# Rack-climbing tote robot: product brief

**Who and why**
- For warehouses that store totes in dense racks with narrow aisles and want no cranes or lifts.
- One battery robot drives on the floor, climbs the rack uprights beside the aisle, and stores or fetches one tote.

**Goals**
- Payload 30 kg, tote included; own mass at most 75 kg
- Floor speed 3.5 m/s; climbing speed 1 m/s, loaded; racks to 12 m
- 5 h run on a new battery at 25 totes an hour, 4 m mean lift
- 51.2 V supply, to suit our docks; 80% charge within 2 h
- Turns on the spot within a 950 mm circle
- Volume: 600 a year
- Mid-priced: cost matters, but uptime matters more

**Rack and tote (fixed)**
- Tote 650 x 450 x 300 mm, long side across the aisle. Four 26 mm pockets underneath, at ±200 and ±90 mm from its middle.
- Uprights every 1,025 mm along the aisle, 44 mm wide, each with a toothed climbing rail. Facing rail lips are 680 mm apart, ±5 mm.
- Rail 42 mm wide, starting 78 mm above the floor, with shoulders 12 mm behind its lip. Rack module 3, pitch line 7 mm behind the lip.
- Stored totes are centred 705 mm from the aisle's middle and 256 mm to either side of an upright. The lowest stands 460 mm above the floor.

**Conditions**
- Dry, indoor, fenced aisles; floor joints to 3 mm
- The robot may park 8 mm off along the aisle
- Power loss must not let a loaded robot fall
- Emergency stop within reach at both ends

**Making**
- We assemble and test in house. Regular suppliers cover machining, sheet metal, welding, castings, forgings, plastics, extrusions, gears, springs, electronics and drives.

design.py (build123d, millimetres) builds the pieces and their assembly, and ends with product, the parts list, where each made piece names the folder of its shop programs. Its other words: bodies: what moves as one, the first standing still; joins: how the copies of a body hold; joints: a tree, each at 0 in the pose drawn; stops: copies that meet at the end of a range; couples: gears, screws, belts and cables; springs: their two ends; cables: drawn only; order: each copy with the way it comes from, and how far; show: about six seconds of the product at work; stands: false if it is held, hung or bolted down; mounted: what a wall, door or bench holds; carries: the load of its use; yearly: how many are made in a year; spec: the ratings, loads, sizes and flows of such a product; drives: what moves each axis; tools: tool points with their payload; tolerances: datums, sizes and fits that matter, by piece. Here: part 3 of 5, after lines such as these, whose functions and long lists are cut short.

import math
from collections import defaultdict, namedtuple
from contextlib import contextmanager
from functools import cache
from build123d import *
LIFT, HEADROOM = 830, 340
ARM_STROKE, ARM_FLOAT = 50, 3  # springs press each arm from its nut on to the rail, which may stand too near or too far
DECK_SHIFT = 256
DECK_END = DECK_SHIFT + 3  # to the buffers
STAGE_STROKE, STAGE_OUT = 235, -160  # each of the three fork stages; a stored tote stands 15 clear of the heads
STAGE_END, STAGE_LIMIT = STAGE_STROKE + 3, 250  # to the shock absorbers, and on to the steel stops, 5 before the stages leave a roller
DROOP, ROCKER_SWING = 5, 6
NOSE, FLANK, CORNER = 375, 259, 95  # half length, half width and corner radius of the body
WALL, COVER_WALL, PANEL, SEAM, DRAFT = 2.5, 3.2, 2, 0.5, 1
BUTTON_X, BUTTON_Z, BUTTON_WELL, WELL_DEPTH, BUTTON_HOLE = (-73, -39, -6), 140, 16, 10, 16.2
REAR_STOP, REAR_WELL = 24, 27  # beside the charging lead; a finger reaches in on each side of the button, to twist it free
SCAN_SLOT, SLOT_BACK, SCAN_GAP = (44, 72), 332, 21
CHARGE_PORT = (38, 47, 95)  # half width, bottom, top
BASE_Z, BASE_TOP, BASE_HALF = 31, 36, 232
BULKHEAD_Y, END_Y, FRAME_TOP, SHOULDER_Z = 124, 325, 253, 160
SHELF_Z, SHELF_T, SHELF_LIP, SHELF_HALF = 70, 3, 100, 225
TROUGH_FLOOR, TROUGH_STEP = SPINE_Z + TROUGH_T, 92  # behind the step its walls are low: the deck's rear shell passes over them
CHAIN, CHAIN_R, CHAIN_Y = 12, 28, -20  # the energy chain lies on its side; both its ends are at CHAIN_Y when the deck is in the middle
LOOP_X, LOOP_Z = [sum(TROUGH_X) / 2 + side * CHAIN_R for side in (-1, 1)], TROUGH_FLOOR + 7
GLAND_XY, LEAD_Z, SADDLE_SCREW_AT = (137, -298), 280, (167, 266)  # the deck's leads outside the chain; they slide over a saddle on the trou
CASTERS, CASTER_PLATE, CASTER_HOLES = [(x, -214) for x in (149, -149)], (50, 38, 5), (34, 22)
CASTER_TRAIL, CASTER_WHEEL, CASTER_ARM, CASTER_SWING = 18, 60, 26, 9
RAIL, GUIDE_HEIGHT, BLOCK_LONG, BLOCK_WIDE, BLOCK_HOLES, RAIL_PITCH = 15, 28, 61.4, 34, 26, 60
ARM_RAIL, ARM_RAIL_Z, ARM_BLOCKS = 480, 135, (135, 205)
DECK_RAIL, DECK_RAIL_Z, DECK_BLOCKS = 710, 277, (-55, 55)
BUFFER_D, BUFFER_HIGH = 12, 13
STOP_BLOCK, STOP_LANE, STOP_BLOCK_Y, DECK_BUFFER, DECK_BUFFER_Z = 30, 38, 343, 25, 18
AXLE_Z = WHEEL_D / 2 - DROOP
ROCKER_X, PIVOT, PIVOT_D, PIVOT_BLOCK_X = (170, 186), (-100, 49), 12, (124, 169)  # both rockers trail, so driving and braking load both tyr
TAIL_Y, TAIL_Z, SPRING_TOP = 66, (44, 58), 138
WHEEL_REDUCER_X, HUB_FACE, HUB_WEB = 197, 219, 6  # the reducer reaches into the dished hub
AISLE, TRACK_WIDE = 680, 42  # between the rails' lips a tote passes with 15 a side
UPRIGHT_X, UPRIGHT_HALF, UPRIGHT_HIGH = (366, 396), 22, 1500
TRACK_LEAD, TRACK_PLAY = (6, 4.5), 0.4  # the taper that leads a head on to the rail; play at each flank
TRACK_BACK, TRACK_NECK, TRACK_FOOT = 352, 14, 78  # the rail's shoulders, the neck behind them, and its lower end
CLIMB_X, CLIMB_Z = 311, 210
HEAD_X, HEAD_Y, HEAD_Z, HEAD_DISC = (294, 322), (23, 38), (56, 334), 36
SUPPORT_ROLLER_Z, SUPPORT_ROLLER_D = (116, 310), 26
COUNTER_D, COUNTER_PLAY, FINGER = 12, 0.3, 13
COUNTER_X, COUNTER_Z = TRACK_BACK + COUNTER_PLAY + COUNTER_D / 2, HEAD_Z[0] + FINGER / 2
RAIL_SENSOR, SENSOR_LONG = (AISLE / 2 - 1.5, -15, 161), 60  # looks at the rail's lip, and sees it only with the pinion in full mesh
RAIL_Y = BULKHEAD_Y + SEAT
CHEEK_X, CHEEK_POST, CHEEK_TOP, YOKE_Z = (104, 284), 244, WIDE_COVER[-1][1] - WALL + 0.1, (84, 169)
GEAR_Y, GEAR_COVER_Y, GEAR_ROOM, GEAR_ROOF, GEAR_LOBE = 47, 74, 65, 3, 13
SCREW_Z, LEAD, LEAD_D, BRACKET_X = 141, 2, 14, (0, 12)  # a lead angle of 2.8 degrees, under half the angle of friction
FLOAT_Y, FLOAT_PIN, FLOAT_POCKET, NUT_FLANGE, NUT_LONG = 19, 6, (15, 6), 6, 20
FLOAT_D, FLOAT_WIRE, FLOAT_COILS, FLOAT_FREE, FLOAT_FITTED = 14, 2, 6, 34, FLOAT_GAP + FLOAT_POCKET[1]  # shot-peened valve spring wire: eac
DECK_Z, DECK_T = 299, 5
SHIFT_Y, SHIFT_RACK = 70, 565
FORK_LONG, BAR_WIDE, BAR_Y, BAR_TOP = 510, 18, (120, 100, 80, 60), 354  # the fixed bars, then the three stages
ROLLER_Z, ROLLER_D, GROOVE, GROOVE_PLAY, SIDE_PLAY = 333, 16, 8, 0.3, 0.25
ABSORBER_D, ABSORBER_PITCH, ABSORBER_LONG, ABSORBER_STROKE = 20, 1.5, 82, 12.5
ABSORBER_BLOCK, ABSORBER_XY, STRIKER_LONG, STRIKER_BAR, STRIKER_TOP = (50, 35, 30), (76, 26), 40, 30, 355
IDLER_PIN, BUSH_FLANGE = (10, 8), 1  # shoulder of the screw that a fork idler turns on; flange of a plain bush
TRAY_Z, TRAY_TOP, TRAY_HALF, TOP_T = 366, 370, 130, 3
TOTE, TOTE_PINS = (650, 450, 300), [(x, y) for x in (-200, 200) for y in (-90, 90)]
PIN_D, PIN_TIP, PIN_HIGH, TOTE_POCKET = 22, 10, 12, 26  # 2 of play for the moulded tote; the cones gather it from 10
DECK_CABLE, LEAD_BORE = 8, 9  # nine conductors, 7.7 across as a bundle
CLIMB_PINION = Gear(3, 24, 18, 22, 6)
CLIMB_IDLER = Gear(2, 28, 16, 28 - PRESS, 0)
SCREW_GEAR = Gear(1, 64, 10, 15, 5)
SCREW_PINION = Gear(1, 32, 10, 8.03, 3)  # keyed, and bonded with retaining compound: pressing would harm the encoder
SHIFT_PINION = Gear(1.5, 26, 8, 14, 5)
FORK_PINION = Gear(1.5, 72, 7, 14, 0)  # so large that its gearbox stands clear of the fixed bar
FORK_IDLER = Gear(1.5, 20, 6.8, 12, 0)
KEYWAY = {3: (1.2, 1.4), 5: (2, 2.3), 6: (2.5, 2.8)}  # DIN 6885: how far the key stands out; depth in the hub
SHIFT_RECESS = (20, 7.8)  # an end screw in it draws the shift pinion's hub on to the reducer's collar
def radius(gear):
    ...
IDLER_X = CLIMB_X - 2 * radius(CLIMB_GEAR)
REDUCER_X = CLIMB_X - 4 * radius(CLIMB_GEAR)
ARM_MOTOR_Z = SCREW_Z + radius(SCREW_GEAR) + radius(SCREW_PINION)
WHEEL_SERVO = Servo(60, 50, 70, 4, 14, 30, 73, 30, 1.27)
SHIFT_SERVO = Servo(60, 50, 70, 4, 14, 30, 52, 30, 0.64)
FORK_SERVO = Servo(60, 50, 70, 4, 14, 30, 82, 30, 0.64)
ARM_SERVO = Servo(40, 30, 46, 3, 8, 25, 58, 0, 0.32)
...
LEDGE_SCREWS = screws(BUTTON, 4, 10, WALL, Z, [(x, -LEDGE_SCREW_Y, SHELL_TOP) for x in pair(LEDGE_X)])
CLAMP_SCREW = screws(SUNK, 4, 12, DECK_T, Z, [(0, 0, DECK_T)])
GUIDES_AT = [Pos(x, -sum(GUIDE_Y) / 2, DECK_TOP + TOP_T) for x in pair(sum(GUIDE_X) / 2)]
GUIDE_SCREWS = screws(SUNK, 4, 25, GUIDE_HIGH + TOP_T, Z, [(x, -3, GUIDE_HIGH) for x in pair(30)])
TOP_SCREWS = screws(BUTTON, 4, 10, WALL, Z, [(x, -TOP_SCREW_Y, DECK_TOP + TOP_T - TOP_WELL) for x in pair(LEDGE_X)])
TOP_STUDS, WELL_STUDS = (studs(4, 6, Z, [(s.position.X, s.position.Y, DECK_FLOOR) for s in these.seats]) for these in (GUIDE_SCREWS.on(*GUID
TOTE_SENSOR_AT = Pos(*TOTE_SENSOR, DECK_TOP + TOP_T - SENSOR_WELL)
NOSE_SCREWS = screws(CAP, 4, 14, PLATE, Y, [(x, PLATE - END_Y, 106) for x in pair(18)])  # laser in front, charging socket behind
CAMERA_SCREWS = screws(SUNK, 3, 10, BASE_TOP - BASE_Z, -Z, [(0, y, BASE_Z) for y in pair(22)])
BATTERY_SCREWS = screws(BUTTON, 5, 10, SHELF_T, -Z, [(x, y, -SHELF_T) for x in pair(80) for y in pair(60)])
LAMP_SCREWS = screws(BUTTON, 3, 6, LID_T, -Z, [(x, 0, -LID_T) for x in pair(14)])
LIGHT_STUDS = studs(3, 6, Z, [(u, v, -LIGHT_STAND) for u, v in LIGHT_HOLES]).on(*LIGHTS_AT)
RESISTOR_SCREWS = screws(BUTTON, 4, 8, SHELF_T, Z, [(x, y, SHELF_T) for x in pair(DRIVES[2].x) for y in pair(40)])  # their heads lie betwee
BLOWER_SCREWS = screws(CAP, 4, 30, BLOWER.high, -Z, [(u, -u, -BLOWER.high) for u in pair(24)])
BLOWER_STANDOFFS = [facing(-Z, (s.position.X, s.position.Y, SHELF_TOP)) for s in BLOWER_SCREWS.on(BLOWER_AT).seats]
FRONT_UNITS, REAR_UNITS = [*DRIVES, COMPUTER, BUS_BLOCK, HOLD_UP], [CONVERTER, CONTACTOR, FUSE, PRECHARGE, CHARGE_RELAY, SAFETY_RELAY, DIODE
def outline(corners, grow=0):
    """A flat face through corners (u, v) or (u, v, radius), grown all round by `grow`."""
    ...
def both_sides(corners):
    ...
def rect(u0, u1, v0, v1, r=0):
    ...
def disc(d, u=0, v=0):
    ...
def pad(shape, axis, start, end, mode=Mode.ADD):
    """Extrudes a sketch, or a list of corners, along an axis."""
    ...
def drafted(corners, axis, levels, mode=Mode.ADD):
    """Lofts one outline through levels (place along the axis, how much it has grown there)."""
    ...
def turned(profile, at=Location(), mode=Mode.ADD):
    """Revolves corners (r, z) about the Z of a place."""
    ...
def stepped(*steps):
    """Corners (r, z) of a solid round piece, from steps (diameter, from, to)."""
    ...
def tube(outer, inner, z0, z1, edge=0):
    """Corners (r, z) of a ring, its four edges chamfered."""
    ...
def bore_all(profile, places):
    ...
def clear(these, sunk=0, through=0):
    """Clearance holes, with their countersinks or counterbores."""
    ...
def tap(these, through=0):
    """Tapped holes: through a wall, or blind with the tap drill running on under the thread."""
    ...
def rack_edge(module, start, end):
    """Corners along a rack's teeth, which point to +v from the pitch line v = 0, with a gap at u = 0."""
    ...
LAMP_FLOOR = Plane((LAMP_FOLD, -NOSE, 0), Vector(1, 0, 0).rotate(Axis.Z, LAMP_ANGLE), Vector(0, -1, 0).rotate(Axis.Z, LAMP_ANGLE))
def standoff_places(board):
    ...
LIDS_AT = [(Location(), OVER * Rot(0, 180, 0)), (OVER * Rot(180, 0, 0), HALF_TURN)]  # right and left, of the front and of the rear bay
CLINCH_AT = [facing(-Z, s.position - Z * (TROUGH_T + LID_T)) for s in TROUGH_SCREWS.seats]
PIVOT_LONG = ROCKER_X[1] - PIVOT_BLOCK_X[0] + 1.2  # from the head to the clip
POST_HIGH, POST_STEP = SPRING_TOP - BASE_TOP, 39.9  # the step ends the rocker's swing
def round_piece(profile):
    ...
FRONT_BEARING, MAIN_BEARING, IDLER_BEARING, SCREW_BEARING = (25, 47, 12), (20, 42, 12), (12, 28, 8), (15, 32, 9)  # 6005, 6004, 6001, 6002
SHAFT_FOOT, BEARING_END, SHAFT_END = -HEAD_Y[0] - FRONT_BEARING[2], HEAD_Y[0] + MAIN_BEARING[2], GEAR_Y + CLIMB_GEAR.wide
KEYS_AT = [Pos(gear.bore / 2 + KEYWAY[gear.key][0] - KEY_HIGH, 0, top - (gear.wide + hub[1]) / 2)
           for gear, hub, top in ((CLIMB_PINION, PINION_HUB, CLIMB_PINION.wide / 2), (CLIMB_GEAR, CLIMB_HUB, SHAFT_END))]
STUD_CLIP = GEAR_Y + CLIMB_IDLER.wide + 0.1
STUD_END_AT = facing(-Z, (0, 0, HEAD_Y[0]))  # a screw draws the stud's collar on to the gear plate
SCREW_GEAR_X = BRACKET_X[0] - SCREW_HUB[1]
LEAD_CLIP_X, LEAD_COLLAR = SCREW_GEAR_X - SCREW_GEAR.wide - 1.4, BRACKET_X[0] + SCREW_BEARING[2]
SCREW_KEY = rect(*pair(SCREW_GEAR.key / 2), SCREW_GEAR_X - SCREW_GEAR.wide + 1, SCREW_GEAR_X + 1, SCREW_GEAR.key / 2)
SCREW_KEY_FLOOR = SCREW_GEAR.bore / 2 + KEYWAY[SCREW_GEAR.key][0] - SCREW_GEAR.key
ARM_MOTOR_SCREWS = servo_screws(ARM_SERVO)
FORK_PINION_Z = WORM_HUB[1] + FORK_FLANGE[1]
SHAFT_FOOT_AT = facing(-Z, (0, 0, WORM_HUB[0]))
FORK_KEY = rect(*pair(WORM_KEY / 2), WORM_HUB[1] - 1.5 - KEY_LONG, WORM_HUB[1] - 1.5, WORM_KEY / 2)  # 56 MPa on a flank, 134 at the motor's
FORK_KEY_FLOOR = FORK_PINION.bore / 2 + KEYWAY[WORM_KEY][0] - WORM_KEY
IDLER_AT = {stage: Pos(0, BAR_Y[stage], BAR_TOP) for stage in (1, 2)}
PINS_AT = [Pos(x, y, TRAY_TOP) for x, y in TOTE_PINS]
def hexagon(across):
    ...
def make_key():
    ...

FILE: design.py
def make_outer_ring(bore, outer, wide):
    """With its balls and two seals."""
    lip, race = (bore + 0.32 * (outer - bore)) / 2 + 0.04, (bore + 0.7 * (outer - bore)) / 2
    return round_piece([(race, 0), (outer / 2, 0), (outer / 2, wide), (race, wide), (race, wide - 0.3), (lip, wide - 0.3), (lip, 0.3), (race, 0.3)])


def make_cable_gland():
    with BuildPart() as part:
        turned([(0, -8), (8, -8), (8, 0), (7.6, 0), (7.6, 5.5), (10.6, 5.5), (10.6, 19), (10.05, 20.1), (7.6, 25), (0, 25)])
        pad(hexagon(19), Z, 0, 3.5)
        pad(disc(10), Z, -8, 25, CUT)
    return part.part


def make_bush(bore, long, flange):
    r = bore / 2
    return round_piece([(r, 0), (flange / 2, 0), (flange / 2, BUSH_FLANGE), (r + 1, BUSH_FLANGE), (r + 1, long), (r, long)])


def make_shock_absorber():
    with BuildPart() as part:
        turned(stepped((ABSORBER_D, -ABSORBER_LONG, 0), (8, 0, ABSORBER_STROKE)))
        for side in (-1, 1):
            pad(rect(side * 8.5, side * ABSORBER_D, *pair(ABSORBER_D)), Z, -ABSORBER_LONG, 6 - ABSORBER_LONG, CUT)
    return part.part


def make_deck_buffer():
    r = DECK_BUFFER / 2
    return round_piece([(0, -BUFFER_STUD.length), (3, -BUFFER_STUD.length), (3, 0), (r, 0), (r, DECK_BUFFER, 2), (0, DECK_BUFFER)])


def make_buffer():
    return round_piece(tube(BUFFER_D, 5.2, -BUFFER_HIGH, 0))


def make_cable_clamp():
    """Tows the energy chain from the deck."""
    with BuildPart() as part:
        pad(rect(-7, 7, LOOP_Z - DECK_Z - CHAIN / 2, 0, 1), Y, -8, 8)
        pad(disc(LEAD_BORE, 0, LOOP_Z - DECK_Z), Y, -8, 8, CUT)
        tap(CLAMP_SCREW)
    return part.part


def make_chain_anchor():
    with BuildPart() as part:
        pad(rect(-6.5, 18, 0, 14, 2), Y, -8, 8)
        pad(disc(LEAD_BORE, 0, LOOP_Z - TROUGH_FLOOR), Y, -8, 8, CUT)
        tap(ANCHOR_SCREW)
    return part.part


def make_cable_saddle():
    with BuildPart() as part:
        pad(rect(-12, 12, -19, -2, 2), Y, 0, 8)
        pad(disc(LEAD_BORE + 1, 0, 0.5), Y, 0, 8, CUT)
        tap(SADDLE_SCREW.on(SADDLE_AT.inverse()))
    return part.part


def make_cam_follower(d, wide, stud, reach):
    return round_piece([(0, -reach), (stud / 2, -reach), (stud / 2, 0), (stud / 2 + 2, 0), (stud / 2 + 2, 1), (d / 2 - 0.5, 1), (d / 2, 1.5), (d / 2, wide + 0.5), (d / 2 - 0.5, wide + 1), (0, wide + 1)])


def make_support_roller():
    r, half = SUPPORT_ROLLER_D / 2, HEAD_Y[0]
    return round_piece([(3.05, -half), (5, -half), (5, 1 - half), (r, 1 - half, 1), (r, half - 1, 1), (5, half - 1), (5, half), (3.05, half)])


RAIL_SECTION = both_sides([(RAIL / 2, 0), (RAIL / 2, 5), (5.5, 7), (5.5, 9.5), (RAIL / 2, 11.5), (RAIL / 2, 14), (6.5, RAIL)])


def make_rail(length, these):
    with BuildPart() as part:
        pad(RAIL_SECTION, X, -length / 2, length / 2)
        clear(these, sunk=6)
    return part.part


def make_rail_block():
    with BuildPart() as part:
        pad(rect(-BLOCK_WIDE / 2, BLOCK_WIDE / 2, 4.3, GUIDE_HEIGHT), X, -20, 20)
        pad(rect(-BLOCK_WIDE / 2 + 0.5, BLOCK_WIDE / 2 - 0.5, 4.3, GUIDE_HEIGHT - 1), X, -BLOCK_LONG / 2, BLOCK_LONG / 2)
        pad(outline(RAIL_SECTION, 0.04), X, -BLOCK_LONG, BLOCK_LONG, CUT)
        tap(BLOCK_SCREWS)
    return part.part


def octagon(side, corner):
    """A square whose corners are cut back to `corner` from the middle."""
    a, b = side / 2, corner * math.sqrt(2) - side / 2
    return both_sides([(b, -a), (a, -b), (a, b), (b, a)])


def servo_long(servo):
    return servo.stator + servo.brake + ENCODER


def servo_plugs(servo):
    """Where the power and the encoder plug stand, on the +X side."""
    return [Vector(servo.frame / 2 + 7, 0, z) for z in (8 - servo.stator - servo.brake, 10 - servo_long(servo))]


def rotor_profile(servo, play=0):
    return stepped((servo.shaft + play, -servo.stator + 4 - play, -servo.stator + 14 - play), (servo.frame / 2 + 20 * play, -servo.stator + 14 - play, -14 + play), (servo.shaft + play, -14 + play, servo.reach))


def make_servo(servo):
    """Flange on z = 0; stator, brake and encoder lie below it."""
    body, end = octagon(servo.frame, servo.circle / 2 - CAP_HEAD[servo.screw] / 2 - 0.8), -servo.stator - servo.brake
    with BuildPart() as part:
        pad(rect(*pair(servo.frame / 2), *pair(servo.frame / 2), 3), Z, -SERVO_FLANGE, 0)
        pad(disc(servo.pilot - 0.04), Z, 0, 3)
        pad(body, Z, -servo.stator, -SERVO_FLANGE)
        if servo.brake:
            pad(outline(body, -1), Z, end, -servo.stator)
        pad(disc(servo.frame - 4), Z, end - ENCODER, end)
        for plug in servo_plugs(servo):
            pad(rect(-8, 8, plug.Z - 7, plug.Z + 7, 2), X, servo.frame / 4 + 2, plug.X)
        turned(rotor_profile(servo, 0.06), mode=CUT)
        clear(servo_screws(servo))
    return part.part


def make_rotor(servo):
    return round_piece(rotor_profile(servo))


def input_profile(servo, play=0):
    """A reducer's clamp hub and sun pinion, from the motor's flange."""
    return stepped((servo.shaft + 20 + play, 5 - play, servo.reach + 2 + play), (10 + play, servo.reach + 2 + play, servo.reach + 10 + play))


def output_profile(reducer, play=0):
    """A reducer's planet carrier and output shaft."""
    start = reducer.servo.reach + 4 - reducer.long
    collar = [(reducer.shaft + 5 + play, -4 + play, reducer.collar)] * bool(reducer.collar)
    return stepped((0.72 * reducer.servo.frame + play, start - play, -4 + play), *collar, (reducer.shaft + play, collar[0][2] if collar else -4 + play, reducer.reach))


def motor_seat(servo, at):
    """Register, tapped holes, the room for the input hub and the way to its screw, in a reducer's housing."""
    turned(stepped((servo.pilot, 0, 3.5)), at, CUT)
    turned(stepped((servo.shaft + 1, 0, 6)), at, CUT)
    turned(input_profile(servo, 0.06), at, CUT)
    tap(servo_screws(servo).on(at))
    bore_all(stepped((8, 0, servo.frame)), clamp_screw(servo).on(at).seats)


def make_reducer(reducer, these):
    """The housing ends on z = 0, the motor's flange lies on z = -long."""
    servo = reducer.servo
    with BuildPart() as part:
        pad(disc(servo.frame), Z, -reducer.long, 0)
        pad(rect(*pair(servo.frame / 2), *pair(servo.frame / 2), 3), Z, -reducer.long, 24 - reducer.long)
        pad(disc(reducer.pilot - 0.04), Z, 0, reducer.spigot)
        if reducer.key:
            tap(these)
        else:
            flange = these.seats[0].position.Z
            pad(disc(reducer.circle + 8), Z, flange, flange + these.grip)
            pad(disc(reducer.pilot - 0.04), Z, flange, 0)
            clear(these)
        turned(output_profile(reducer, 0.06), mode=CUT)
        motor_seat(servo, Pos(0, 0, -reducer.long))
    return part.part


def make_reducer_input(servo):
    with BuildPart() as part:
        turned(input_profile(servo))
        pad(disc(servo.shaft), Z, 0, servo.reach + 0.5, CUT)
        pad(rect(0, servo.frame, -0.5, 0.5), Z, 0, servo.reach - 6, CUT)
        clear(clamp_screw(servo), sunk=20)
        tap(clamp_screw(servo), 20)
    return part.part


def shaft_key(shaft, key, z0, z1):
    pad(rect(-key / 2, key / 2, z0, z1, key / 2), X, 0, shaft / 2 + KEYWAY[key][0])


def make_reducer_output(reducer):
    with BuildPart() as part:
        turned(output_profile(reducer))
        turned(input_profile(reducer.servo, 0.5), Pos(0, 0, -reducer.long), CUT)
        if reducer is CLIMB_REDUCER:
            add(make_key().moved(Pos(0, 0, -HEAD_Y[0]) * KEYS_AT[1]), mode=CUT)
            tap(END_SCREW.on(Pos(0, 0, reducer.reach)))
        elif reducer.key:
            shaft_key(reducer.shaft, reducer.key, reducer.reach - 22, reducer.reach - 1)
            tap(SHIFT_END_SCREW.on(Pos(0, 0, reducer.reach)))
        else:
            pad(disc(19.96), Z, reducer.reach, reducer.reach + 4)
            tap(HUB_SCREWS.on(Pos(0, 0, reducer.reach)))
    return part.part


def make_arm_rotor():
    with BuildPart() as part:
        turned(rotor_profile(ARM_SERVO))
        shaft_key(ARM_SERVO.shaft, SCREW_PINION.key, ARM_SERVO.reach - 11, ARM_SERVO.reach - 1)
    return part.part


def worm_wheel_profile(play=0):
    return stepped((22 + play, WORM_HUB[0], 16 - play), (44 + play, 16 - play, 32 + play), (22 + play, 32 + play, WORM_HUB[1]))


def worm_profile(play=0):
    return stepped((10 + play, FORK_SERVO.reach + 2, WORM_BELL + 22 + play))


def make_worm_gearbox():
    with BuildPart() as part:
        pad(rect(-WORM_HALF, WORM_HALF, -WORM_CENTRES - 30, WORM_HALF, 4), Z, 0, WORM_HIGH)
        pad(disc(28), Z, 0, WORM_HUB[0] + 0.5, CUT)
        pad(disc(40, -WORM_CENTRES, WORM_AXIS), X, WORM_HALF, WORM_BELL)
        pad(rect(-WORM_CENTRES - 30, -WORM_CENTRES + 30, WORM_AXIS - 30, WORM_AXIS + 30, 3), X, WORM_BELL - 13, WORM_BELL)
        turned(worm_wheel_profile(0.06), mode=CUT)
        turned(worm_profile(0.06), FORK_MOTOR_AT, CUT)
        motor_seat(FORK_SERVO, FORK_MOTOR_AT)
        tap(WORM_SCREWS)
    return part.part


def make_worm():
    with BuildPart() as part:
        add(make_reducer_input(FORK_SERVO))
        turned(worm_profile())
    return part.part


def make_worm_wheel():
    with BuildPart() as part:
        turned(worm_wheel_profile())
        pad(disc(FORK_PINION.bore), Z, *WORM_HUB, CUT)
        pad(rect(0, FORK_PINION.bore / 2 + KEYWAY[WORM_KEY][1], *pair(WORM_KEY / 2)), Z, *WORM_HUB, CUT)
    return part.part


def make_fork_key():
    with BuildPart() as part:
        pad(FORK_KEY, X, FORK_KEY_FLOOR, FORK_KEY_FLOOR + WORM_KEY)
    return part.part


def make_screw_key():
    with BuildPart() as part:
        pad(SCREW_KEY, X, SCREW_KEY_FLOOR, SCREW_KEY_FLOOR + SCREW_GEAR.key)
    return part.part


def make_lead_nut():
    with BuildPart() as part:
        turned([(LEAD_D / 2, 0), (26, 0), (26, NUT_FLANGE), (11, NUT_FLANGE), (11, NUT_LONG), (LEAD_D / 2, NUT_LONG)])
        tap(FLOAT_SCREWS, NUT_FLANGE)
    return part.part


CASTER_AXLE_Z, CASTER_HINGE_Y, CASTER_BEAM = CASTER_WHEEL / 2 - SHELF_Z, CASTER_TRAIL - CASTER_ARM, 6  # BEAM: half the arm's height
CASTER_SPRING_Y, CASTER_SPRING_Z = 32, (CASTER_AXLE_Z + CASTER_BEAM, -12)


def king_pin(play=0):
    return stepped((18 + play, -22 - play, -19 + play), (12 + play, -19 + play, -6))


def make_caster_plate():
    wide, deep, thick = CASTER_PLATE
    with BuildPart() as part:
        pad(rect(*pair(wide / 2), *pair(deep / 2), 4), Z, -thick, 0)
        pad(disc(24), Z, -6, -thick)
        turned(king_pin())
        tap(CASTER_SCREWS, thick)
    return part.part


def make_caster_fork():
    """Its underside stops the arm both ways."""
    low, top, seat_z = CASTER_SPRING_Z[0], -6.03, CASTER_SPRING_Z[1]
    bend = CASTER_HINGE_Y - CASTER_BEAM * math.tan(math.radians(CASTER_SWING / 2))
    side = [(-20, low), (bend, low), (13, low + (13 - bend) * math.tan(math.radians(CASTER_SWING))), (13, seat_z), (42, seat_z), (42, top), (-13, top), (-20, -20)]
    with BuildPart() as part:
        pad(side, X, -12, 12)
        for x0, x1 in ((-12, -8.05), (8.05, 12)):
            pad(rect(CASTER_HINGE_Y - 9, CASTER_HINGE_Y + 9, CASTER_AXLE_Z - 9, low + 5, 4), X, x0, x1)
        pad(disc(7, CASTER_HINGE_Y, CASTER_AXLE_Z), X, -12, 12)
        turned(king_pin(0.06), mode=CUT)
    return part.part


def make_caster_arm():
    with BuildPart() as part:
        pad(rect(-20, 42, CASTER_AXLE_Z - CASTER_BEAM, CASTER_AXLE_Z + CASTER_BEAM, 2), X, -8, 8)
        for d, y in ((7.06, CASTER_HINGE_Y), (8.06, CASTER_TRAIL)):
            pad(disc(d, y, CASTER_AXLE_Z), X, -8, 8, CUT)
    return part.part


def make_caster_wheels():
    """Both wheels and their axle as one."""
    r = CASTER_WHEEL / 2
    half = [(4, 8.05), (7, 8.05), (7, 13), (r, 13, 3), (r, 27, 3), (0, 27)]
    return round_piece([*((u, -z, *rest) for u, z, *rest in reversed(half)), *half])


def make_braking_resistor():
    """Hangs by four stainless feet, which keep its heat from the shelf; its fins lie in the blower's stream."""
    top, half = -AIR_GAP, RESISTOR.deep / 2
    with BuildPart() as part:
        pad(rect(*pair(RESISTOR.wide / 2), -half, half), Z, top - RESISTOR.high, top)
        for k in range(12):
            pad(rect(3 - half + 8 * k, 9 - half + 8 * k, top - RESISTOR.high, top - 10), X, *pair(RESISTOR.wide / 2), CUT)
        for foot in RESISTOR_SCREWS.seats:
            pad(disc(7, foot.position.X, foot.position.Y), Z, top, 0)
        tap(RESISTOR_SCREWS)
    return part.part


def make_blower():
    """Draws from below, and blows toward -X."""
    with BuildPart() as part:
        pad(rect(*pair(BLOWER.wide / 2), *pair(BLOWER.deep / 2), 4), Z, -BLOWER.high, 0)
        turned([(10, -BLOWER.high), (20, -BLOWER.high), (20, 2 - BLOWER.high), (26, 2 - BLOWER.high), (26, -2), (10, -2)], mode=CUT)
        pad(rect(-18, 18, 2 - BLOWER.high, -2), X, -BLOWER.wide / 2, -15, CUT)
        clear(BLOWER_SCREWS)
    return part.part


def make_case(unit, fins=0):
    """A unit that stands on a shelf, with cooling ribs or terminals on top."""
    with BuildPart() as part:
        pad(rect(*pair(unit.wide / 2), *pair(unit.deep / 2), 3), Z, 0, unit.high)
        for k in range(fins):
            z = 12 + k * (unit.high - 20) / fins
            pad(rect(unit.wide / 2 - 6, unit.wide / 2, z, z + 4), Y, -unit.deep / 2, unit.deep / 2, CUT)
        for at in terminal_places(unit):
            pad(rect(at.X - 5, at.X + 5, at.Y - 5, at.Y + 5, 1), Z, unit.high, at.Z)
        tap(foot_screws(unit))
    return part.part


def terminal_places(unit):
    long, way = (unit.wide, X) if unit.wide > unit.deep else (unit.deep, Y)
    return [way * (long * ((k + 0.5) / unit.terminals - 0.5)) + Z * (unit.high + 6) for k in range(unit.terminals)]


BATTERY_PLUGS = [Vector(-BATTERY.wide / 2 - 6, y, z) for y, z in ((-65, 84), (-65, 132), (-40, 84), (45, 84), (35, 52), (-40, 132))]  # plus, minus, standby, charge, data, wake


def make_battery():
    with BuildPart() as part:
        pad(rect(*pair(BATTERY.wide / 2), *pair(BATTERY.deep / 2), 8), Z, 0, BATTERY.high)
        pad(rect(*pair(BATTERY_TUNNEL[0] / 2), 0, BATTERY_TUNNEL[1]), X, *pair(BATTERY.wide / 2), CUT)
        pad(rect(-60, 60, -12, 12, 6), Z, BATTERY.high - 14, BATTERY.high, CUT)
        pad(rect(-60, 60, -5, 5), Z, BATTERY.high - 5, BATTERY.high)  # carrying handle
        for plug in BATTERY_PLUGS:
            pad(disc(14, plug.Y, plug.Z), X, plug.X, -BATTERY.wide / 2)
        tap(BATTERY_SCREWS)
    return part.part


SCAN_Y = 27 - NOSE


def make_laser_scanner():
    """Hung head down."""
    with BuildPart() as part:
        pad(rect(-26, 26, 6 - NOSE, -END_Y, 4), Z, SCAN_SLOT[1] + 6, 114)
        turned([(0, SCAN_SLOT[0] + 4), (15, SCAN_SLOT[0] + 4, 3), (16.5, SCAN_SLOT[1] + 6), (0, SCAN_SLOT[1] + 6)], Pos(0, SCAN_Y))
        tap(NOSE_SCREWS)
    return part.part


def make_charging_socket():
    half, low, high = CHARGE_PORT
    with BuildPart() as part:
        pad(rect(1 - half, half - 1, low + 1, high - 1, 4), Y, 1 - NOSE, -END_Y)
        pad(rect(-26, 26, low + 10, 114, 4), Y, 10 - NOSE, -END_Y)
        drafted(rect(5 - half, half - 5, low + 5, high - 5, 3), Y, [(1 - NOSE, 0), (9 - NOSE, -2)], CUT)
        tap(NOSE_SCREWS)
    return part.part


def make_charging_contact():
    with BuildPart() as part:
        pad(rect(-28, 28, -3, 3, 2), Y, 4 - NOSE, 9 - NOSE)
    return part.part


def make_floor_camera():
    with BuildPart() as part:
        pad(rect(-16, 16, -28, 28, 4), Z, BASE_TOP, BASE_TOP + 36)
        pad(disc(24), Z, BASE_Z + 1, BASE_TOP)
        tap(CAMERA_SCREWS)
    return part.part


def make_puck(wide, deep, high):
    """The status lamp, or the radio's aerial."""
    with BuildPart() as part:
        drafted(rect(*pair(wide / 2), *pair(deep / 2), 6), Z, [(0, 0), (high - 3, -0.5), (high, -3)])
        tap(LAMP_SCREWS)
    return part.part


def make_button(head, high, cap, neck=18):
    """For a hole of 16; the panel's face lies on z = 0. A groove parts the dished cap from its rim."""
    face = [(cap / 2 + 0.7, high), (cap / 2 + 0.7, high - 0.8), (cap / 2, high - 0.8), (cap / 2, high), (cap / 4, high - 0.5), (0, high - 0.5)]
    return round_piece([(0, -30), (7, -30), (7, -12), (8, -12), (8, 0), (neck / 2, 0), (neck / 2, high / 2), (head / 2 + 0.01, high / 2), (head / 2, high, 0.3 * high), *face])


def make_tote_sensor():
    return round_piece(stepped((12, -36, 0), (16, 0, 1.5)))

def make_upright():
    """Rack upright with its climbing rail: a toothed rack in a slot, two flanks, and a shoulder behind each."""
    (x0, x1), lip, half, side = UPRIGHT_X, AISLE / 2, TRACK_WIDE / 2, UPRIGHT_HALF
    root = CLIMB_X + radius(CLIMB_PINION) + 1.25 * CLIMB_PINION.module
    rail = [(root + 0.25, 10.5), (lip + 4, 10.5), (lip, 13), (lip, half - TRACK_LEAD[1]), (lip + TRACK_LEAD[0], half), (TRACK_BACK, half), (TRACK_BACK, TRACK_NECK), (x0, TRACK_NECK)]
    teeth = [(CLIMB_X + radius(CLIMB_PINION) - v, LIFT + CLIMB_Z + u) for u, v in rack_edge(CLIMB_PINION.module, 120 - LIFT - CLIMB_Z, UPRIGHT_HIGH - LIFT - CLIMB_Z)]
    buffer = LIFT + HEADROOM + COUNTER_Z + COUNTER_D / 2
    with BuildPart() as part:
        pad(rect(x0, x1, -side, side, 3), Z, 0, UPRIGHT_HIGH)
        pad(rail + [(x, -y) for x, y in reversed(rail)], Z, TRACK_FOOT, UPRIGHT_HIGH)
        pad(rect(x0 + 2.5, x1 - 2.5, 2.5 - side, side - 2.5), Z, 0, UPRIGHT_HIGH, CUT)
        pad(rect(TRACK_BACK + 2, x0, *pair(TRACK_NECK - 2.5)), Z, 0, UPRIGHT_HIGH, CUT)
        pad([*teeth, (TRACK_BACK, UPRIGHT_HIGH), (TRACK_BACK, 120)], Y, -10, 10)
        for span in ((-half, -TRACK_NECK), (TRACK_NECK, half)):
            pad([(TRACK_BACK - 4, TRACK_FOOT), (TRACK_BACK, TRACK_FOOT), (TRACK_BACK, TRACK_FOOT + 16)], Y, *span, CUT)  # leads the counter rollers in
            pad(rect(TRACK_BACK, x0 + 2, buffer, buffer + 20), Y, *span)
        pad(rect(x0 - 10, x1 + 60, -60, 60, 5), Z, 0, 6)
        bore_all(stepped((8, -30, 30)), [facing(Y, (x0 + 12, 0, z)) for z in range(50, UPRIGHT_HIGH, 50)])
    return part.part


def make_tote():
    (wide, deep, high), rib = TOTE, 12
    plan = rect(*pair(wide / 2), *pair(deep / 2), 16)
    with BuildPart() as part:
        pad(outline(plan, -rib), Z, 0, high)
        for z0, z1 in ((14, 18), (42, 46), (high - 36, high - 32), (high - 6, high)):
            pad(plan, Z, z0, z1)
        add([Solid.make_box(4, deep, high - 20, Plane((x - 2, -deep / 2, 14))) for x in pair(100, 260, 295)])
        add([Solid.make_box(wide, 4, high - 20, Plane((-wide / 2, y - 2, 14))) for y in pair(70, 160, 195)])
        pad(outline(plan, -rib - 3), Z, 14, high, CUT)
        r = TOTE_POCKET / 2
        bore_all([(0, 0), (r + 2, 0), (r, 2), (r, PIN_HIGH + 0.5), (0, PIN_HIGH + 0.5)], [Pos(*at) for at in TOTE_PINS])
    return part.part


# ================================================================ how it goes together
PLACES, BODIES, STEPS = defaultdict(list), {"rack": []}, [[]]
JOINS, JOINTS, COUPLES, STOPS, DRIVEN, SPRINGS, SCREW_KINDS = [], [], [], [], [], [], {}
HERE = Location()


def xyz(vector):
    return [round(v, 4) for v in vector]


def turn_per_mm(gear):
    return math.degrees(1 / radius(gear))


class Module:
    """Fits pieces to one body, in the coordinates of a module. `way` is where a piece comes from."""

    def __init__(self, at, body):
        self.at, self.body = at, body

    def sub(self, at=HERE, body=None):
        return Module(self.at * at, body or self.body)

    def point(self, *at):
        return xyz((self.at * Pos(*at)).position)

    def way(self, way):
        return xyz((self.at * Pos(way)).position - self.at.position)

    def copy(self, piece, place, body=None):
        PLACES[piece].append(self.at * place)
        name = f"{piece}-{len(PLACES[piece])}"
        BODIES.setdefault(body or self.body, []).append(name)
        return name

    def step(self, names, way, travel):
        STEPS[-1].append({"put": names, "from": self.way(way), "travel": travel} if STEPS[-1] else {"put": names})
        return names

    def fit(self, piece, place=HERE, way=Z, travel=60, body=None):
        return self.step([self.copy(piece, place, body)], way, travel)[0]

    def fit_all(self, piece, places, way=Z, travel=30, body=None):
        return self.step([self.copy(piece, place, body) for place in places], way, travel)

    def steer(self, piece, place, *moves):
        """A piece that comes in by several straight moves, listed from its place outward."""
        STEPS[-1].append({"put": [self.copy(piece, place)], "path": [self.way(move) for move in moves]})

    def unit(self, way, travel, *parts):
        """The parts (piece, place, body) of one bought unit."""
        return self.step([self.copy(*part) for part in parts], way, travel)

    def screw(self, these, body=None, piece=None, travel=0):
        if not piece:
            piece = f"{these.kind} M{these.d}x{these.length}"
            SCREW_KINDS[piece] = f"{STANDARD[these.kind]} M{these.d}x{these.length}"
        by_way = defaultdict(list)
        for place in these.seats:
            by_way[tuple(xyz(Plane(place).z_dir))].append(place)
        return [name for way, places in by_way.items() for name in self.fit_all(piece, places, Vector(way), travel or these.length + 2, body)]

    def dowel(self, these, into):
        places = [place * Pos(0, 0, -these.length) for place in these.seats]
        join("press", into, *self.fit_all(f"Dowel {these.d}x{these.length}", places, Plane(places[0]).z_dir, these.length + 2))

    def screw_through(self, piece, these, travel=0):
        """Screws that each hold a washer or sleeve."""
        self.fit_all(piece, these.seats, Plane(these.seats[0]).z_dir, 6)
        self.screw(these, travel=travel)

    def bearing(self, size, place, inner, outer, way, travel):
        return self.unit(way, travel, (f"Bearing {size} inner ring", place, inner), (f"Bearing {size} outer ring", place, outer))

    @contextmanager
    def bench(self, name, way, travel):
        """What is fitted within is built aside, and goes in as one."""
        STEPS.append([])
        yield
        steps = STEPS.pop()
        STEPS[-1].append({"group": name, "steps": steps})
        STEPS[-1].append({"put": [f"@{name}"], "from": self.way(way), "travel": travel})

    def joint(self, name, kind, at, axis, moves=None, **more):
        JOINTS.append({"name": name, "type": kind, "on": self.body, "moves": moves or name, "at": self.point(*at), "axis": self.way(axis), **more})


def join(how, piece, *others):
    JOINS.extend([piece, other, how] for other in others)


def couple(follows, drive, ratio, *between, **more):
    COUPLES.append({"follows": follows, "drive": drive, "ratio": round(ratio, 6), "between": list(between), **more})


def drive(joint, motor, rated, speed, brake=False):
    DRIVEN.append({"joint": joint, "by": motor, "rated": round(rated, 1), "peak": round(2.4 * rated, 1), "speed": speed, "brake": brake})


def geared_servo(module, kind, reducer, output, these, turn=0, plugs=0):
    """A planetary reducer at the module's origin with its motor. Gives the motor's two parts."""
    rotor_body, motor_at = f"{output} rotor", Pos(0, 0, -reducer.long)
    _, sun, carrier = module.unit(-Z, 70, (f"{kind} reducer", HERE), (f"{kind} reducer input", motor_at, rotor_body), (f"{kind} reducer output", Rot(0, 0, turn), output))
    module.screw(these)
    motor = module.unit(-Z, 40, (f"{kind} motor", motor_at * Rot(0, 0, plugs)), (f"{kind} rotor", motor_at, rotor_body))
    module.screw(servo_screws(reducer.servo).on(motor_at))
    module.screw(clamp_screw(reducer.servo).on(motor_at), rotor_body, travel=50)
    join("clamp", sun, motor[1])
    module.joint(output, "hinge", (0, 0, 0), Z)
    module.joint(rotor_body, "hinge", motor_at.position, Z)
    couple(rotor_body, output, reducer.ratio, sun, carrier, unit=True)
    return motor


def fit_spine(body):
    """The backbone, with the deck's rails and drive, and the arms' lead screw under it."""
    body.fit("Spine")
    deck = body.sub(Pos(0, DECK_SHIFT), "deck")
    for half, order in zip(ENDS, (1, -1)):
        rail, side = body.sub(half), deck.sub(half)
        rail.fit("Deck rail", DECK_RAIL_AT, X)
        rail.screw(DECK_RAIL_SCREWS.on(DECK_RAIL_AT))
        for place in DECK_BLOCKS_AT[::order]:
            deck.fit("Rail block", half * place, Y, 200)
        side.fit("Carriage", way=X)
        side.screw(BLOCK_SCREWS.on(*DECK_BLOCKS_AT))
    body.fit_all("Stop block", STOP_BLOCKS_AT)
    body.screw(STOP_BLOCK_SCREWS.on(*STOP_BLOCKS_AT))
    turn = 180 - DECK_SHIFT * turn_per_mm(SHIFT_PINION)
    motor = geared_servo(body.sub(SHIFT_REDUCER_AT), "Shift", SHIFT_REDUCER, "shift pinion", SHIFT_REDUCER_SCREWS, turn, 180)
    pinion = body.sub(Pos(0, SHIFT_Y, DECK_Z - 1 - SHIFT_PINION.wide) * Rot(0, 0, turn), "shift pinion")
    pinion.fit("Shift pinion")
    recess = Pos(0, 0, SHIFT_PINION.wide - SHIFT_RECESS[1])
    pinion.fit("Large washer", recess, travel=20)
    pinion.screw(SHIFT_END_SCREW.on(recess))
    drive("shift", motor, 0.93 * SHIFT_SERVO.torque * SHIFT_REDUCER.ratio / radius(SHIFT_PINION) * 1000, 600, True)
    with body.bench("arm drive", -Z, 200):
        bracket = body.fit("Screw bracket")
        inner, outer = body.bearing(6002, facing(X, (BRACKET_X[0], 0, SCREW_Z)), "lead screw", None, -X, 20)
        body.screw_through("Retaining washer", RETAINER_SCREWS)
        join("press", bracket, outer)
        join("press", body.fit("Lead screw", facing(X, (0, 0, SCREW_Z), Z), X, 150, "lead screw"), inner)
        body.fit("Screw key", facing(X, (0, 0, SCREW_Z), Z), Z, 10, "lead screw")
        body.fit("Screw gear", facing(-X, (SCREW_GEAR_X, 0, SCREW_Z), Z), -X, 135, "lead screw")
        body.fit("Clip 12", facing(X, (LEAD_CLIP_X + 0.02, 0, SCREW_Z), Z), -Z, 30, "lead screw")
        phase = Rot(0, 0, 180 / SCREW_PINION.teeth)
        motor = body.unit(X, 40, ("Arm motor", ARM_MOTOR_AT), ("Arm rotor", ARM_MOTOR_AT * phase, "arm rotor"))
        body.screw(ARM_MOTOR_SCREWS.on(ARM_MOTOR_AT))
        join("glue", body.fit("Screw pinion", facing(-X, (SCREW_GEAR_X, 0, ARM_MOTOR_Z), Z) * phase, -X, 20, "arm rotor"), motor[1])
        for turn, side in zip(ENDS, SIDES):  # run on to the same depth before the arms come
            body.sub(turn).fit(f"{side.title()}-hand nut", NUT_AT, X, 35, f"{side} nut")
    body.screw(BRACKET_SCREWS)
    body.joint("lead screw", "hinge", (0, 0, SCREW_Z), X, range=[0, ARMS_IN], after=LANDED)
    body.joint("arm rotor", "hinge", (0, 0, ARM_MOTOR_Z), X)
    ratio = SCREW_GEAR.teeth / SCREW_PINION.teeth
    couple("arm rotor", "lead screw", -ratio, "Screw pinion-1", "Screw gear-1")
    drive("lead screw", motor, 0.97 * ARM_SERVO.torque * ratio, ARMS_IN)  # one stroke a second


def fit_board(module, piece, board):
    holes = board_holes(board.wide, board.deep)
    at = Pos(board.x, board.y, SHELF_Z + board.high)
    module.fit(piece, at)
    module.screw(screws(BUTTON, 3, 6, BOARD_T, Z, [(x, y, BOARD_T) for x, y in holes]).on(at))


def fit_caster(caster, name):
    """One bought unit, screwed up under the shelf by its plate."""
    fork, arm, wheels = (caster.sub(body=f"{name} caster{part}") for part in ("", " arm", " wheels"))
    axle, (low, high) = (0, CASTER_TRAIL, CASTER_AXLE_Z), ((0, CASTER_SPRING_Y, z) for z in CASTER_SPRING_Z)
    _, yoke, spring, lever, _ = caster.unit(-Z, 40, ("Caster plate", HERE), ("Caster fork", HERE, fork.body), ("Caster spring", Pos(low), fork.body),
                                            ("Caster arm", HERE, arm.body), ("Caster wheels", facing(X, axle), wheels.body))
    caster.screw(CASTER_SCREWS)
    caster.joint(fork.body, "hinge", (0, 0, -12), Z)
    fork.joint(arm.body, "hinge", (0, CASTER_HINGE_Y, CASTER_AXLE_Z), X, range=[0, CASTER_SWING])
    arm.joint(wheels.body, "hinge", axle, X)
    STOPS.extend({"joint": arm.body, "at": at, "between": [lever, yoke]} for at in (0, CASTER_SWING))
    SPRINGS.append({"copy": spring, "from": [fork.body, caster.point(high)], "to": [arm.body, caster.point(low)]})


def fit_bay(body, end):
    """The front bay (drives and controls) or the rear one (battery and power)."""
    name, bay = ("front", "rear")[end], body.sub(ENDS[end])
    with body.bench(f"{name} bay", -Z, 260):
        shelf_name = body.fit(f"{name.title()} shelf")
        board = (CONTROL_BOARD, POWER_BOARD)[end]
        join("press", shelf_name, *body.fit_all("Board standoff", standoff_places(board), -Z))
        bay.fit("Bulkhead", way=Y)
        bay.screw(SHELF_IN_SCREWS)
        bay.fit("Arm rail", ARM_RAIL_AT, Y)
        bay.screw(ARM_RAIL_SCREWS.on(ARM_RAIL_AT))
        bay.screw_through("Buffer", ARM_BUFFERS._replace(seats=ARM_BUFFERS.seats[:2]))
        bay.fit("End frame", way=-Y)
        bay.screw(SHELF_OUT_SCREWS)
        if end:
            bay.unit(-Y, 60, ("Charging socket", HERE), *(("Charging contact", Pos(0, 0, z)) for z in CONTACT_Z))
        else:
            bay.fit("Laser scanner", way=-Y)
        bay.screw(NOSE_SCREWS)
        bay.screw(LIGHT_STUDS, piece="Light spacer")
        bay.fit_all("Light board", LIGHTS_AT, -Y)
        bay.screw(screws(BUTTON, 3, 6, BOARD_T, Z, [(u, v, BOARD_T) for u, v in LIGHT_HOLES]).on(*LIGHTS_AT))
        bay.screw(COVER_STUDS, piece="Cover spacer")
        for at, side in zip(CASTERS_AT[end], SIDES[::1 - 2 * end]):
            fit_caster(body.sub(at), f"{name} {side}")
        names = (["Arm and deck drive", "Wheel drive", "Climb drive", "Computer", "Bus block", "Hold-up unit"],
                 ["Converter", "Contactor", "Main fuse", "Precharge unit", "Charge relay", "Safety relay", "Diode module"])[end]
        if not end:
            join("press", shelf_name, *body.fit_all("Blower standoff", BLOWER_STANDOFFS))
            for piece, at, these in (("Braking resistor", RESISTOR_AT, RESISTOR_SCREWS), ("Blower", BLOWER_AT, BLOWER_SCREWS)):
                body.fit(piece, at, -Z)
                body.screw(these.on(at))
        for piece, unit in zip(names, (FRONT_UNITS, REAR_UNITS)[end]):
            body.fit(piece, on_shelf(unit), travel=200)
            body.screw(foot_screws(unit).on(on_shelf(unit)))
        if end:
            body.fit("Battery", on_shelf(BATTERY), travel=200)
            body.screw(BATTERY_SCREWS.on(on_shelf(BATTERY)))
        fit_board(body, ("Control board", "Power board")[end], board)
    bay.dowel(SPINE_DOWELS, "Spine-1")
    bay.screw(SPINE_SCREWS)


def fit_lids(body, end):
    """The front ones go on when the buttons' leads are plugged in; the rear ones slide in under the deck's carriages."""
    name, (right, left) = ("front", "rear")[end], LIDS_AT[end]
    with body.bench(f"{name} lid", (Z, X)[end], (60, 270)[end]):
        cover = body.fit(f"{name.title()} lid", right)
        join("press", cover, *body.fit_all("Clinch nut", (CLINCH_AT[:2], CLINCH_AT[2:])[end], -Z, 10))
        if not end:
            body.fit("Cable gland", GLAND_AT, -Z, 15)
    with body.bench(f"{name} side lid", (Z, -X)[end], (60, 270)[end]):
        at = (STATUS_AT, AERIAL_AT)[end]
        body.fit("Side lid", left)
        body.fit(("Status lamp", "Aerial")[end], at)
        body.screw(LAMP_SCREWS.on(at))
    body.screw(LID_SCREWS.on(ENDS[end]))


def fit_float(frame, side, beam, springs):
    """Ties an arm to its nut: two shoulder screws catch their threads before the springs bear, and then draw these tight."""
    nut = frame.sub(NUT_AT, f"{side} nut")
    for spring, y in zip(springs, pair(FLOAT_Y)):
        SPRINGS.append({"copy": spring, "from": [nut.body, nut.point(y, 0, NUT_FLANGE)], "to": [f"{side} arm", nut.point(y, 0, NUT_FLANGE + FLOAT_FITTED)]})
    pins = nut.screw(FLOAT_SCREWS, piece="Float screw", travel=52)
    frame.joint(f"{side} arm", "slide", (ARM_BLOCKS[0], 0, ARM_RAIL_Z), X, nut.body, range=[-ARM_STROKE, 0])
    frame.sub(body=nut.body).joint(f"{side} float", "slide", (ARM_BLOCKS[0], 0, ARM_RAIL_Z), X, f"{side} arm", range=pair(ARM_FLOAT), after={**LANDED, "lead screw": ARMS_IN / 2})
    STOPS.extend({"joint": f"{side} float", "at": at, "between": [beam, other]} for at, other in zip(pair(ARM_FLOAT), (f"{side.title()}-hand nut-1", pins[0])))


def fit_arm(body, side, end):
    """A climbing arm: gear train, head, cheeks and covers. Gives the motor's two parts."""
    frame = body.sub(ENDS[end])
    arm, shaft_body, idler_body, gear_body = frame.sub(body=f"{side} arm"), f"{side} pinion", f"{side} idler", f"{side} climb gear"
    shaft, idler, input_end = (arm.sub(facing(Y, (x, 0, CLIMB_Z))) for x in (CLIMB_X, IDLER_X, REDUCER_X))
    with arm.bench(f"{side} arm", X, 300):
        plate = arm.fit("Gear plate")
        arm.screw(COUNTER_STUDS[0], piece="Counter roller")
        join("press", plate, idler.fit("Idler stud"))
        idler.fit("End washer", STUD_END_AT, -Z)
        idler.screw(END_SCREW.on(STUD_END_AT))
        motor = geared_servo(arm.sub(CLIMB_REDUCER_AT), "Climb", CLIMB_REDUCER, gear_body, CLIMB_REDUCER_SCREWS, 0, 180)
        with shaft.bench(f"{side} climbing shaft", -Z, 60):  # the outer rings slide into their H7 seats
            turning = shaft.sub(body=shaft_body)
            axle = turning.fit("Climb shaft")
            front = shaft.bearing(6005, Pos(0, 0, SHAFT_FOOT), shaft_body, None, Z, 110)
            turning.fit("Key", KEYS_AT[0], X, 10)
            pinion = turning.fit("Climb pinion", Pos(0, 0, -CLIMB_PINION.wide / 2), travel=90)
            turning.fit("Shaft spacer", Pos(0, 0, CLIMB_PINION.wide / 2), travel=70)
            back = shaft.bearing(6004, Pos(0, 0, HEAD_Y[0]), shaft_body, None, Z, 60)
        join("press", axle, front[0], back[0])
        gears = []
        for module in (turning, input_end.sub(body=gear_body)):
            module.fit("Gear spacer", Pos(0, 0, BEARING_END))
            module.steer("Key", KEYS_AT[1], X * 4.5, Z * 30)
            gears.append(module.fit("Climb gear", Pos(0, 0, GEAR_Y)))
            module.fit("End washer", Pos(0, 0, SHAFT_END))
            module.screw(END_SCREW.on(Pos(0, 0, SHAFT_END)))
        with idler.bench(f"{side} idler", Z, 40):
            wheel = idler.fit("Climb idler", Pos(0, 0, GEAR_Y) * Rot(0, 0, 180 / CLIMB_IDLER.teeth), body=idler_body)
            rings = [idler.bearing(6001, Pos(0, 0, GEAR_Y + k * IDLER_BEARING[2]), None, idler_body, Z, 30) for k in (0, 1)]
        join("press", wheel, *(outer for _, outer in rings))
        join("press", f"Idler stud-{end + 1}", *(inner for inner, _ in rings))
        idler.fit("Clip 9", Pos(0, 0, STUD_CLIP + 0.02) * Rot(0, 0, 90), -Y, 30)
        arm.fit("Gear cover", way=Y)
        arm.screw(GEAR_COVER_SCREWS)
        arm.fit_all("Support roller", [facing(Y, (SUPPORT_X, 0, z)) for z in SUPPORT_ROLLER_Z], -Y)
        with arm.bench(f"{side} head plate", -Y, 60):
            arm.fit("Head plate")
            arm.screw(COUNTER_STUDS[1], piece="Counter roller")
            arm.fit("Bearing cap", CAP_AT, -Y, 20)
            arm.screw(CAP_SCREWS.on(CAP_AT))
        arm.screw(AXLE_SCREWS)
        arm.screw(GUIDE_STUDS, piece="Guide roller")
        yoke = arm.fit("Yoke", way=-X, travel=20)
        arm.dowel(HEAD_DOWELS, yoke)
        arm.screw(HEAD_SCREWS)
        arm.fit("Rail sensor", RAIL_SENSOR_AT, -X, SENSOR_LONG)
        arm.fit("Rail sensor nut", facing(-X, (CHEEK_X[1], *RAIL_SENSOR[1:])), -X, 20)
        for k, (way, place) in enumerate(((Y, HERE), (-Y, OTHER_CHEEK)), 1):
            seats = [facing(-way, (x, way.Y * RAIL_Y, ARM_RAIL_Z)) for x in ARM_BLOCKS]
            with arm.bench(f"{side} cheek {k}", way, 60):
                arm.fit("Cheek", place)
                arm.fit_all("Rail block", seats, way)
                arm.screw(BLOCK_SCREWS.on(*seats))
        arm.dowel(YOKE_DOWELS, yoke)
        arm.screw(YOKE_SCREWS)
        beam = arm.fit("Nut beam", way=-X, travel=40)
        arm.dowel(BEAM_DOWELS, beam)
        arm.screw(BEAM_SCREWS)
        springs = arm.fit_all("Float spring", [NUT_AT * place for place in FLOAT_SCREWS.seats], -X)
        arm.fit("Cover angle", ANGLE_AT, X, 40)
        arm.screw(ANGLE_SCREWS)
    fit_float(frame, side, beam, springs)
    for place in ARM_BUFFERS.on(*ENDS).seats:
        if place.position.X > ARM_BLOCKS[1]:
            frame.screw_through("Buffer", ARM_BUFFERS._replace(seats=[place]), 50)
    for piece, wide in (("Wide cover", True), ("Narrow cover", False)):
        arm.fit(piece, way=X, travel=130)
        arm.screw(ARM_COVER_SCREWS[wide])
    arm.screw(FOOT_SCREWS)
    arm.joint(shaft_body, "hinge", (CLIMB_X, 0, CLIMB_Z), Y)
    arm.joint(idler_body, "hinge", (IDLER_X, GEAR_Y, CLIMB_Z), Y)
    couple(f"{side} arm", "lead screw", -LEAD / 360, f"{side.title()}-hand nut-1", "Lead screw-1", left=bool(end))
    couple(shaft_body, "climb", turn_per_mm(CLIMB_PINION), pinion, f"Upright-{end + 1}")
    couple(idler_body, shaft_body, -1, wheel, gears[0])
    couple(gear_body, idler_body, -1, gears[1], wheel)
    return motor


def fit_wheel(base, side, end):
    """A drive wheel on its sprung rocker. The left one is the mirror image of the right, from the same pieces."""
    rocker, wheel_body = base.sub(body=f"{side} rocker"), f"{side} wheel"
    out, post_at = (X, -X)[end], ROCKERS_AT[end] * POST_AT

    def on_pivot(way, x, clock=None):
        return facing(way, (out.X * x, *PIVOT), clock)

    block = base.fit("Pivot block", PIVOT_BLOCKS_AT[end])
    base.screw(PIVOT_SCREWS.on(PIVOT_BLOCKS_AT[end]))
    join("press", block, *(base.fit("Pivot bush", on_pivot(way, x), -way, 20) for way, x in ((out, PIVOT_BLOCK_X[0] - BUSH_FLANGE), (-out, PIVOT_BLOCK_X[1] + BUSH_FLANGE))))
    pad_name = base.fit("Droop pad", post_at)
    reducer_at, hub_at = (facing(out, (out.X * x, 0, AXLE_Z)) for x in (WHEEL_REDUCER_X, HUB_FACE))
    with rocker.bench(f"{side} wheel module", out, 240):
        lever = rocker.fit("Rocker", ROCKERS_AT[end])
        join("press", lever, rocker.fit("Pivot pin", on_pivot(-out, ROCKER_X[1]), out, 80))
        motor = geared_servo(rocker.sub(reducer_at), "Wheel", WHEEL_REDUCER, wheel_body, WHEEL_REDUCER_SCREWS, 0, 180)
        with rocker.bench(wheel_body, out, 50):
            hub = rocker.fit("Wheel hub", hub_at, body=wheel_body)
            join("overmould", rocker.fit("Tyre", hub_at, out, 50, wheel_body), hub)  # moulded on, so no real step of assembly
        rocker.screw(HUB_SCREWS.on(hub_at), wheel_body)
    rocker.fit("Clip 9", on_pivot(-out, ROCKER_X[1] - PIVOT_LONG - 0.02, -Z), Z, 30)
    seat_at, top_at = (post_at * Pos(0, 0, z) for z in (TAIL_Z[1] - BASE_TOP, POST_HIGH))
    spring = base.fit("Wheel spring", seat_at)
    post = base.fit("Spring post", post_at, travel=120)
    base.screw(POST_FOOT_SCREW.on(post_at))
    base.fit("End washer", top_at)
    base.screw(END_SCREW.on(top_at))
    base.joint(rocker.body, "hinge", (out.X * ROCKER_X[0], *PIVOT), X, range=[0, ROCKER_SWING])
    STOPS.extend({"joint": rocker.body, "at": at, "between": [lever, other]} for at, other in ((0, pad_name), (ROCKER_SWING, post)))
    SPRINGS.append({"copy": spring, "from": [base.body, base.point(top_at.position)], "to": [rocker.body, base.point(seat_at.position)]})
    drive(wheel_body, motor, 0.95 * WHEEL_SERVO.torque * WHEEL_REDUCER.ratio, 3056, True)

def fit_covers(body, end):
    """Skirt and white cover, with the face panel, light guides and buttons."""
    name, bay = ("front", "rear")[end], body.sub(ENDS[end])

    with bay.bench(f"{name} cover", -Y, 280):
        cover = bay.fit("Cover")
        panel = bay.fit(("Face panel", "Rear panel")[end], way=-Y, travel=80)
        lamp = LAMP_FLOOR.offset(1.5)
        other = Plane((-lamp.origin.X, lamp.origin.Y, 0), (-lamp.x_dir.X, lamp.x_dir.Y, 0), (lamp.z_dir.X, -lamp.z_dir.Y, 0))
        join("glue", panel, cover, *bay.fit_all("Light guide", [lamp.location, other.location], -Y, 40))
        for piece, x in [("Stop button", REAR_STOP)] if end else zip(("Reset button", "Stop button", "Power button"), BUTTON_X):
            bay.fit(piece, facing(-Y, (x, WELL_DEPTH - NOSE, BUTTON_Z)), -Y, 45)
            bay.fit("Button nut", facing(Y, (x, WELL_DEPTH + PANEL - NOSE, BUTTON_Z)), Y, 35)
    bay.screw(COVER_SCREWS)
    bay.screw(COVER_SIDE_SCREWS)
    with bay.bench(f"{name} skirt", -Y, 280):
        bay.fit(f"{name.title()} skirt")
    bay.screw(SKIRT_SCREWS)
    bay.screw(SKIRT_SIDE_SCREWS)


def fit_deck(body):
    """The shifting deck with its three-stage fork."""
    deck = body.sub(Pos(0, DECK_SHIFT), "deck")
    stages = [deck, *(deck.sub(Pos(k * STAGE_OUT, 0), f"stage {k}") for k in (1, 2, 3))]
    with body.bench("trough", Z, 60):
        body.fit("Cable trough")
        body.fit("Chain anchor", ANCHOR_AT)
        body.screw(ANCHOR_SCREW.on(ANCHOR_AT))
        body.fit("Cable saddle", SADDLE_AT, Y, 20)
        body.screw(SADDLE_SCREW)
    body.screw(TROUGH_SCREWS)
    body.fit("Gland nut", Pos(*GLAND_XY, TROUGH_FLOOR))
    buffers = body.screw(BUFFER_STUD.on(*STOP_BLOCKS_AT), piece="Deck buffer")
    worm, phase = deck.sub(WORM_AT), Rot(0, 0, 90 - STAGE_OUT * turn_per_mm(FORK_PINION))
    output = worm.sub(phase, "fork pinion")
    with deck.bench("deck", Z, 80):
        plate = deck.fit("Deck plate")
        with worm.bench("fork drive", Z, 70):
            _, screw, wheel = worm.unit(Z, 0, ("Worm gearbox", HERE), ("Worm", FORK_MOTOR_AT, "fork rotor"), ("Worm wheel", phase, "fork pinion"))
            motor = worm.unit(X, 40, ("Fork motor", FORK_MOTOR_AT), ("Fork rotor", FORK_MOTOR_AT, "fork rotor"))
            worm.screw(servo_screws(FORK_SERVO).on(FORK_MOTOR_AT))
            worm.screw(clamp_screw(FORK_SERVO).on(FORK_MOTOR_AT), "fork rotor", travel=50)
            with output.bench("fork shaft", Z, 60):
                output.fit("Pinion shaft")
                output.fit("Fork key", way=X, travel=10)
            output.fit("End washer", SHAFT_FOOT_AT, -Z, 20)
            output.screw(END_SCREW.on(SHAFT_FOOT_AT))
        join("clamp", screw, motor[1])
        worm.screw(WORM_SCREWS)
        shift_rack = deck.fit("Shift rack", SHIFT_RACK_AT, -Z)
        deck.screw(SHIFT_RACK_SCREWS.on(SHIFT_RACK_AT))
        blocks = deck.fit_all("Stop block", DECK_STOPS_AT, -Z)
        deck.screw(STOP_BLOCK_SCREWS.on(*DECK_STOPS_AT))
        for turn in ENDS:
            side = deck.sub(turn)
            side.fit("Fixed bar", travel=70)
            side.dowel(FIXED_BAR_DOWELS, plate)
            side.screw(FIXED_BAR_SCREWS)
            side.fit("Stop plate", STOP_AT)
            side.screw(STOP_SCREWS.on(STOP_AT))
            side.screw(FORK_STUDS[0], piece="Fork roller")
            side.screw(SHELL_STUDS[0], piece="Shell spacer")
            side.screw(SHELL_STUDS[1], piece="Brow spacer")
            side.screw(LEDGE_STUDS, piece="Ledge spacer")
            side.screw(TOP_STUDS, piece="Top spacer")
            side.screw(WELL_STUDS, piece="Well spacer")
        deck.fit("Cable clamp", CLAMP_AT, -Z)
        deck.screw(CLAMP_SCREW.on(CLAMP_AT))
    deck.screw(CARRIAGE_SCREWS.on(*ENDS))

    def lug(turn):
        stages[1].fit("Stop plate", turn * LUG_AT, -Z, 20)
        stages[1].screw(STOP_SCREWS.on(turn * LUG_AT))

    def absorber(turn):
        block = stages[2].sub(turn * ABSORBER_BLOCK_AT)
        block.fit("Absorber block")
        block.screw(ABSORBER_SCREWS)
        name = block.fit("Shock absorber", ABSORBER_AT, X, ABSORBER_LONG)
        block.fit("Absorber nut", facing(X, (ABSORBER_BLOCK[0], 0, ABSORBER_BLOCK[2] / 2)), X, 40)
        return name

    for k, size in ((1, "Outer"), (2, "Middle")):
        stage = stages[k]
        with stage.bench(stage.body, X, FORK_LONG - STAGE_OUT + 20):
            tie = stage.fit(f"{size} tie")
            stage.fit_all(f"{size} bar", ENDS, travel=50)
            stage.dowel(TIE_DOWELS[k].on(*ENDS), tie)
            stage.screw(TIE_SCREWS[k].on(*ENDS))
            stage.screw(FORK_STUDS[k].on(*ENDS), piece="Fork roller")
            if k == 1:
                lug(ENDS[1])
            else:
                absorbers = [absorber(turn) for turn in ENDS]
    lug(ENDS[0])
    strikers = []
    for turn, name, travel in zip(ENDS, ("rear", "front"), (FORK_LONG, FORK_LONG - STAGE_OUT + 20)):  # each goes in from the end that its striker lies at
        side = stages[3].sub(turn)
        with side.bench(f"{name} inner bar", -X, travel):
            side.fit("Inner bar")
            strikers.append(side.fit("Striker", way=-Y))
            side.screw(STRIKER_SCREWS)
    racks = []
    for k, stage in enumerate(stages):  # the rear racks mesh with the first idler, the front ones with the second
        place = ENDS[k % 2] * RACKS_AT[k]
        racks.append(stage.fit("Double rack" if k == 1 else "Fork rack", place, travel=20))
        stage.screw(RACK_SCREWS.on(place))
    pinion = output.fit("Fork pinion", Pos(0, 0, FORK_PINION_Z), travel=20)
    output.screw(PINION_SCREWS.on(Pos(0, 0, FORK_PINION_Z)))
    for k, way in ((1, 1), (2, -1)):
        post, name = stages[k].sub(ENDS[k - 1] * IDLER_AT[k]), f"fork idler {k}"
        with post.bench(name, Z, 20):
            idler = post.fit("Fork idler", Pos(0, 0, BUSH_FLANGE) * Rot(0, 0, way * STAGE_OUT * turn_per_mm(FORK_IDLER)), body=name)
            join("press", idler, post.fit("Idler bush", way=-Z, travel=15, body=name))
        post.screw(IDLER_SCREW, piece="Idler screw", travel=20)
        post.joint(name, "hinge", (0, 0, 3), Z)
    tray = stages[3]
    tray.dowel(TRAY_DOWELS.on(*ENDS), tray.fit("Tray"))
    tray.screw(TRAY_SCREWS.on(*ENDS))
    tray.fit_all("Tote pin", PINS_AT)
    tray.screw(PIN_SCREW.on(*PINS_AT))
    for k, turn in enumerate(ENDS):
        side = deck.sub(turn)
        side.fit("Deck shell", travel=120)
        side.screw(SHELL_SCREWS)
        side.screw(LEDGE_SCREWS)
        with side.bench(f"deck top {k + 1}", Z, 50):
            side.fit("Deck top")
            side.fit("Tote sensor", TOTE_SENSOR_AT, travel=45)
            side.fit("Sensor nut", TOTE_SENSOR_AT * Pos(0, 0, -TOP_T - 6), -Z, 40)
        side.screw(TOP_SCREWS)
        side.fit_all("Tote guide", GUIDES_AT)
        side.screw(GUIDE_SCREWS.on(*GUIDES_AT))
    travel = [end - DECK_SHIFT for end in pair(DECK_END)]
    body.joint("shift", "slide", (0, DECK_SHIFT, DECK_RAIL_Z), Y, "deck", range=travel, after={"fork": -STAGE_OUT})
    STOPS.extend({"joint": "shift", "at": at, "between": pieces} for at, *pieces in zip(travel, blocks, buffers))
    couple("shift pinion", "shift", -turn_per_mm(SHIFT_PINION), "Shift pinion-1", shift_rack)
    reach = [end - STAGE_OUT for end in pair(STAGE_END)]
    for k, name in enumerate(("fork", "stage 2", "stage 3")):
        stages[k].joint(name, "slide", (STAGE_OUT / 2, 0, ROLLER_Z), X, f"stage {k + 1}", range=reach)
    STOPS.extend({"joint": "fork", "at": at, "between": pieces} for at, *pieces in zip(reach[::-1], strikers, absorbers))
    worm.joint("fork pinion", "hinge", (0, 0, WORM_AXIS), Z)
    worm.joint("fork rotor", "hinge", FORK_MOTOR_AT.position, -X)
    couple("fork pinion", "fork", -turn_per_mm(FORK_PINION), pinion, racks[1])
    couple("fork rotor", "fork pinion", WORM_RATIO, screw, wheel, unit=True)
    for k, way, before in ((1, 1, "fork"), (2, -1, "stage 2")):
        couple(f"fork idler {k}", before, way * turn_per_mm(FORK_IDLER), f"Fork idler-{k}", racks[k - 1])
        couple(f"stage {k + 1}", f"fork idler {k}", way / turn_per_mm(FORK_IDLER), racks[k + 1], f"Fork idler-{k}")
    drive("fork", motor, 0.61 * FORK_SERVO.torque * WORM_RATIO / radius(FORK_PINION) * 1000, 420, True)  # the tray: three times the speed, a third of the force
    return tray
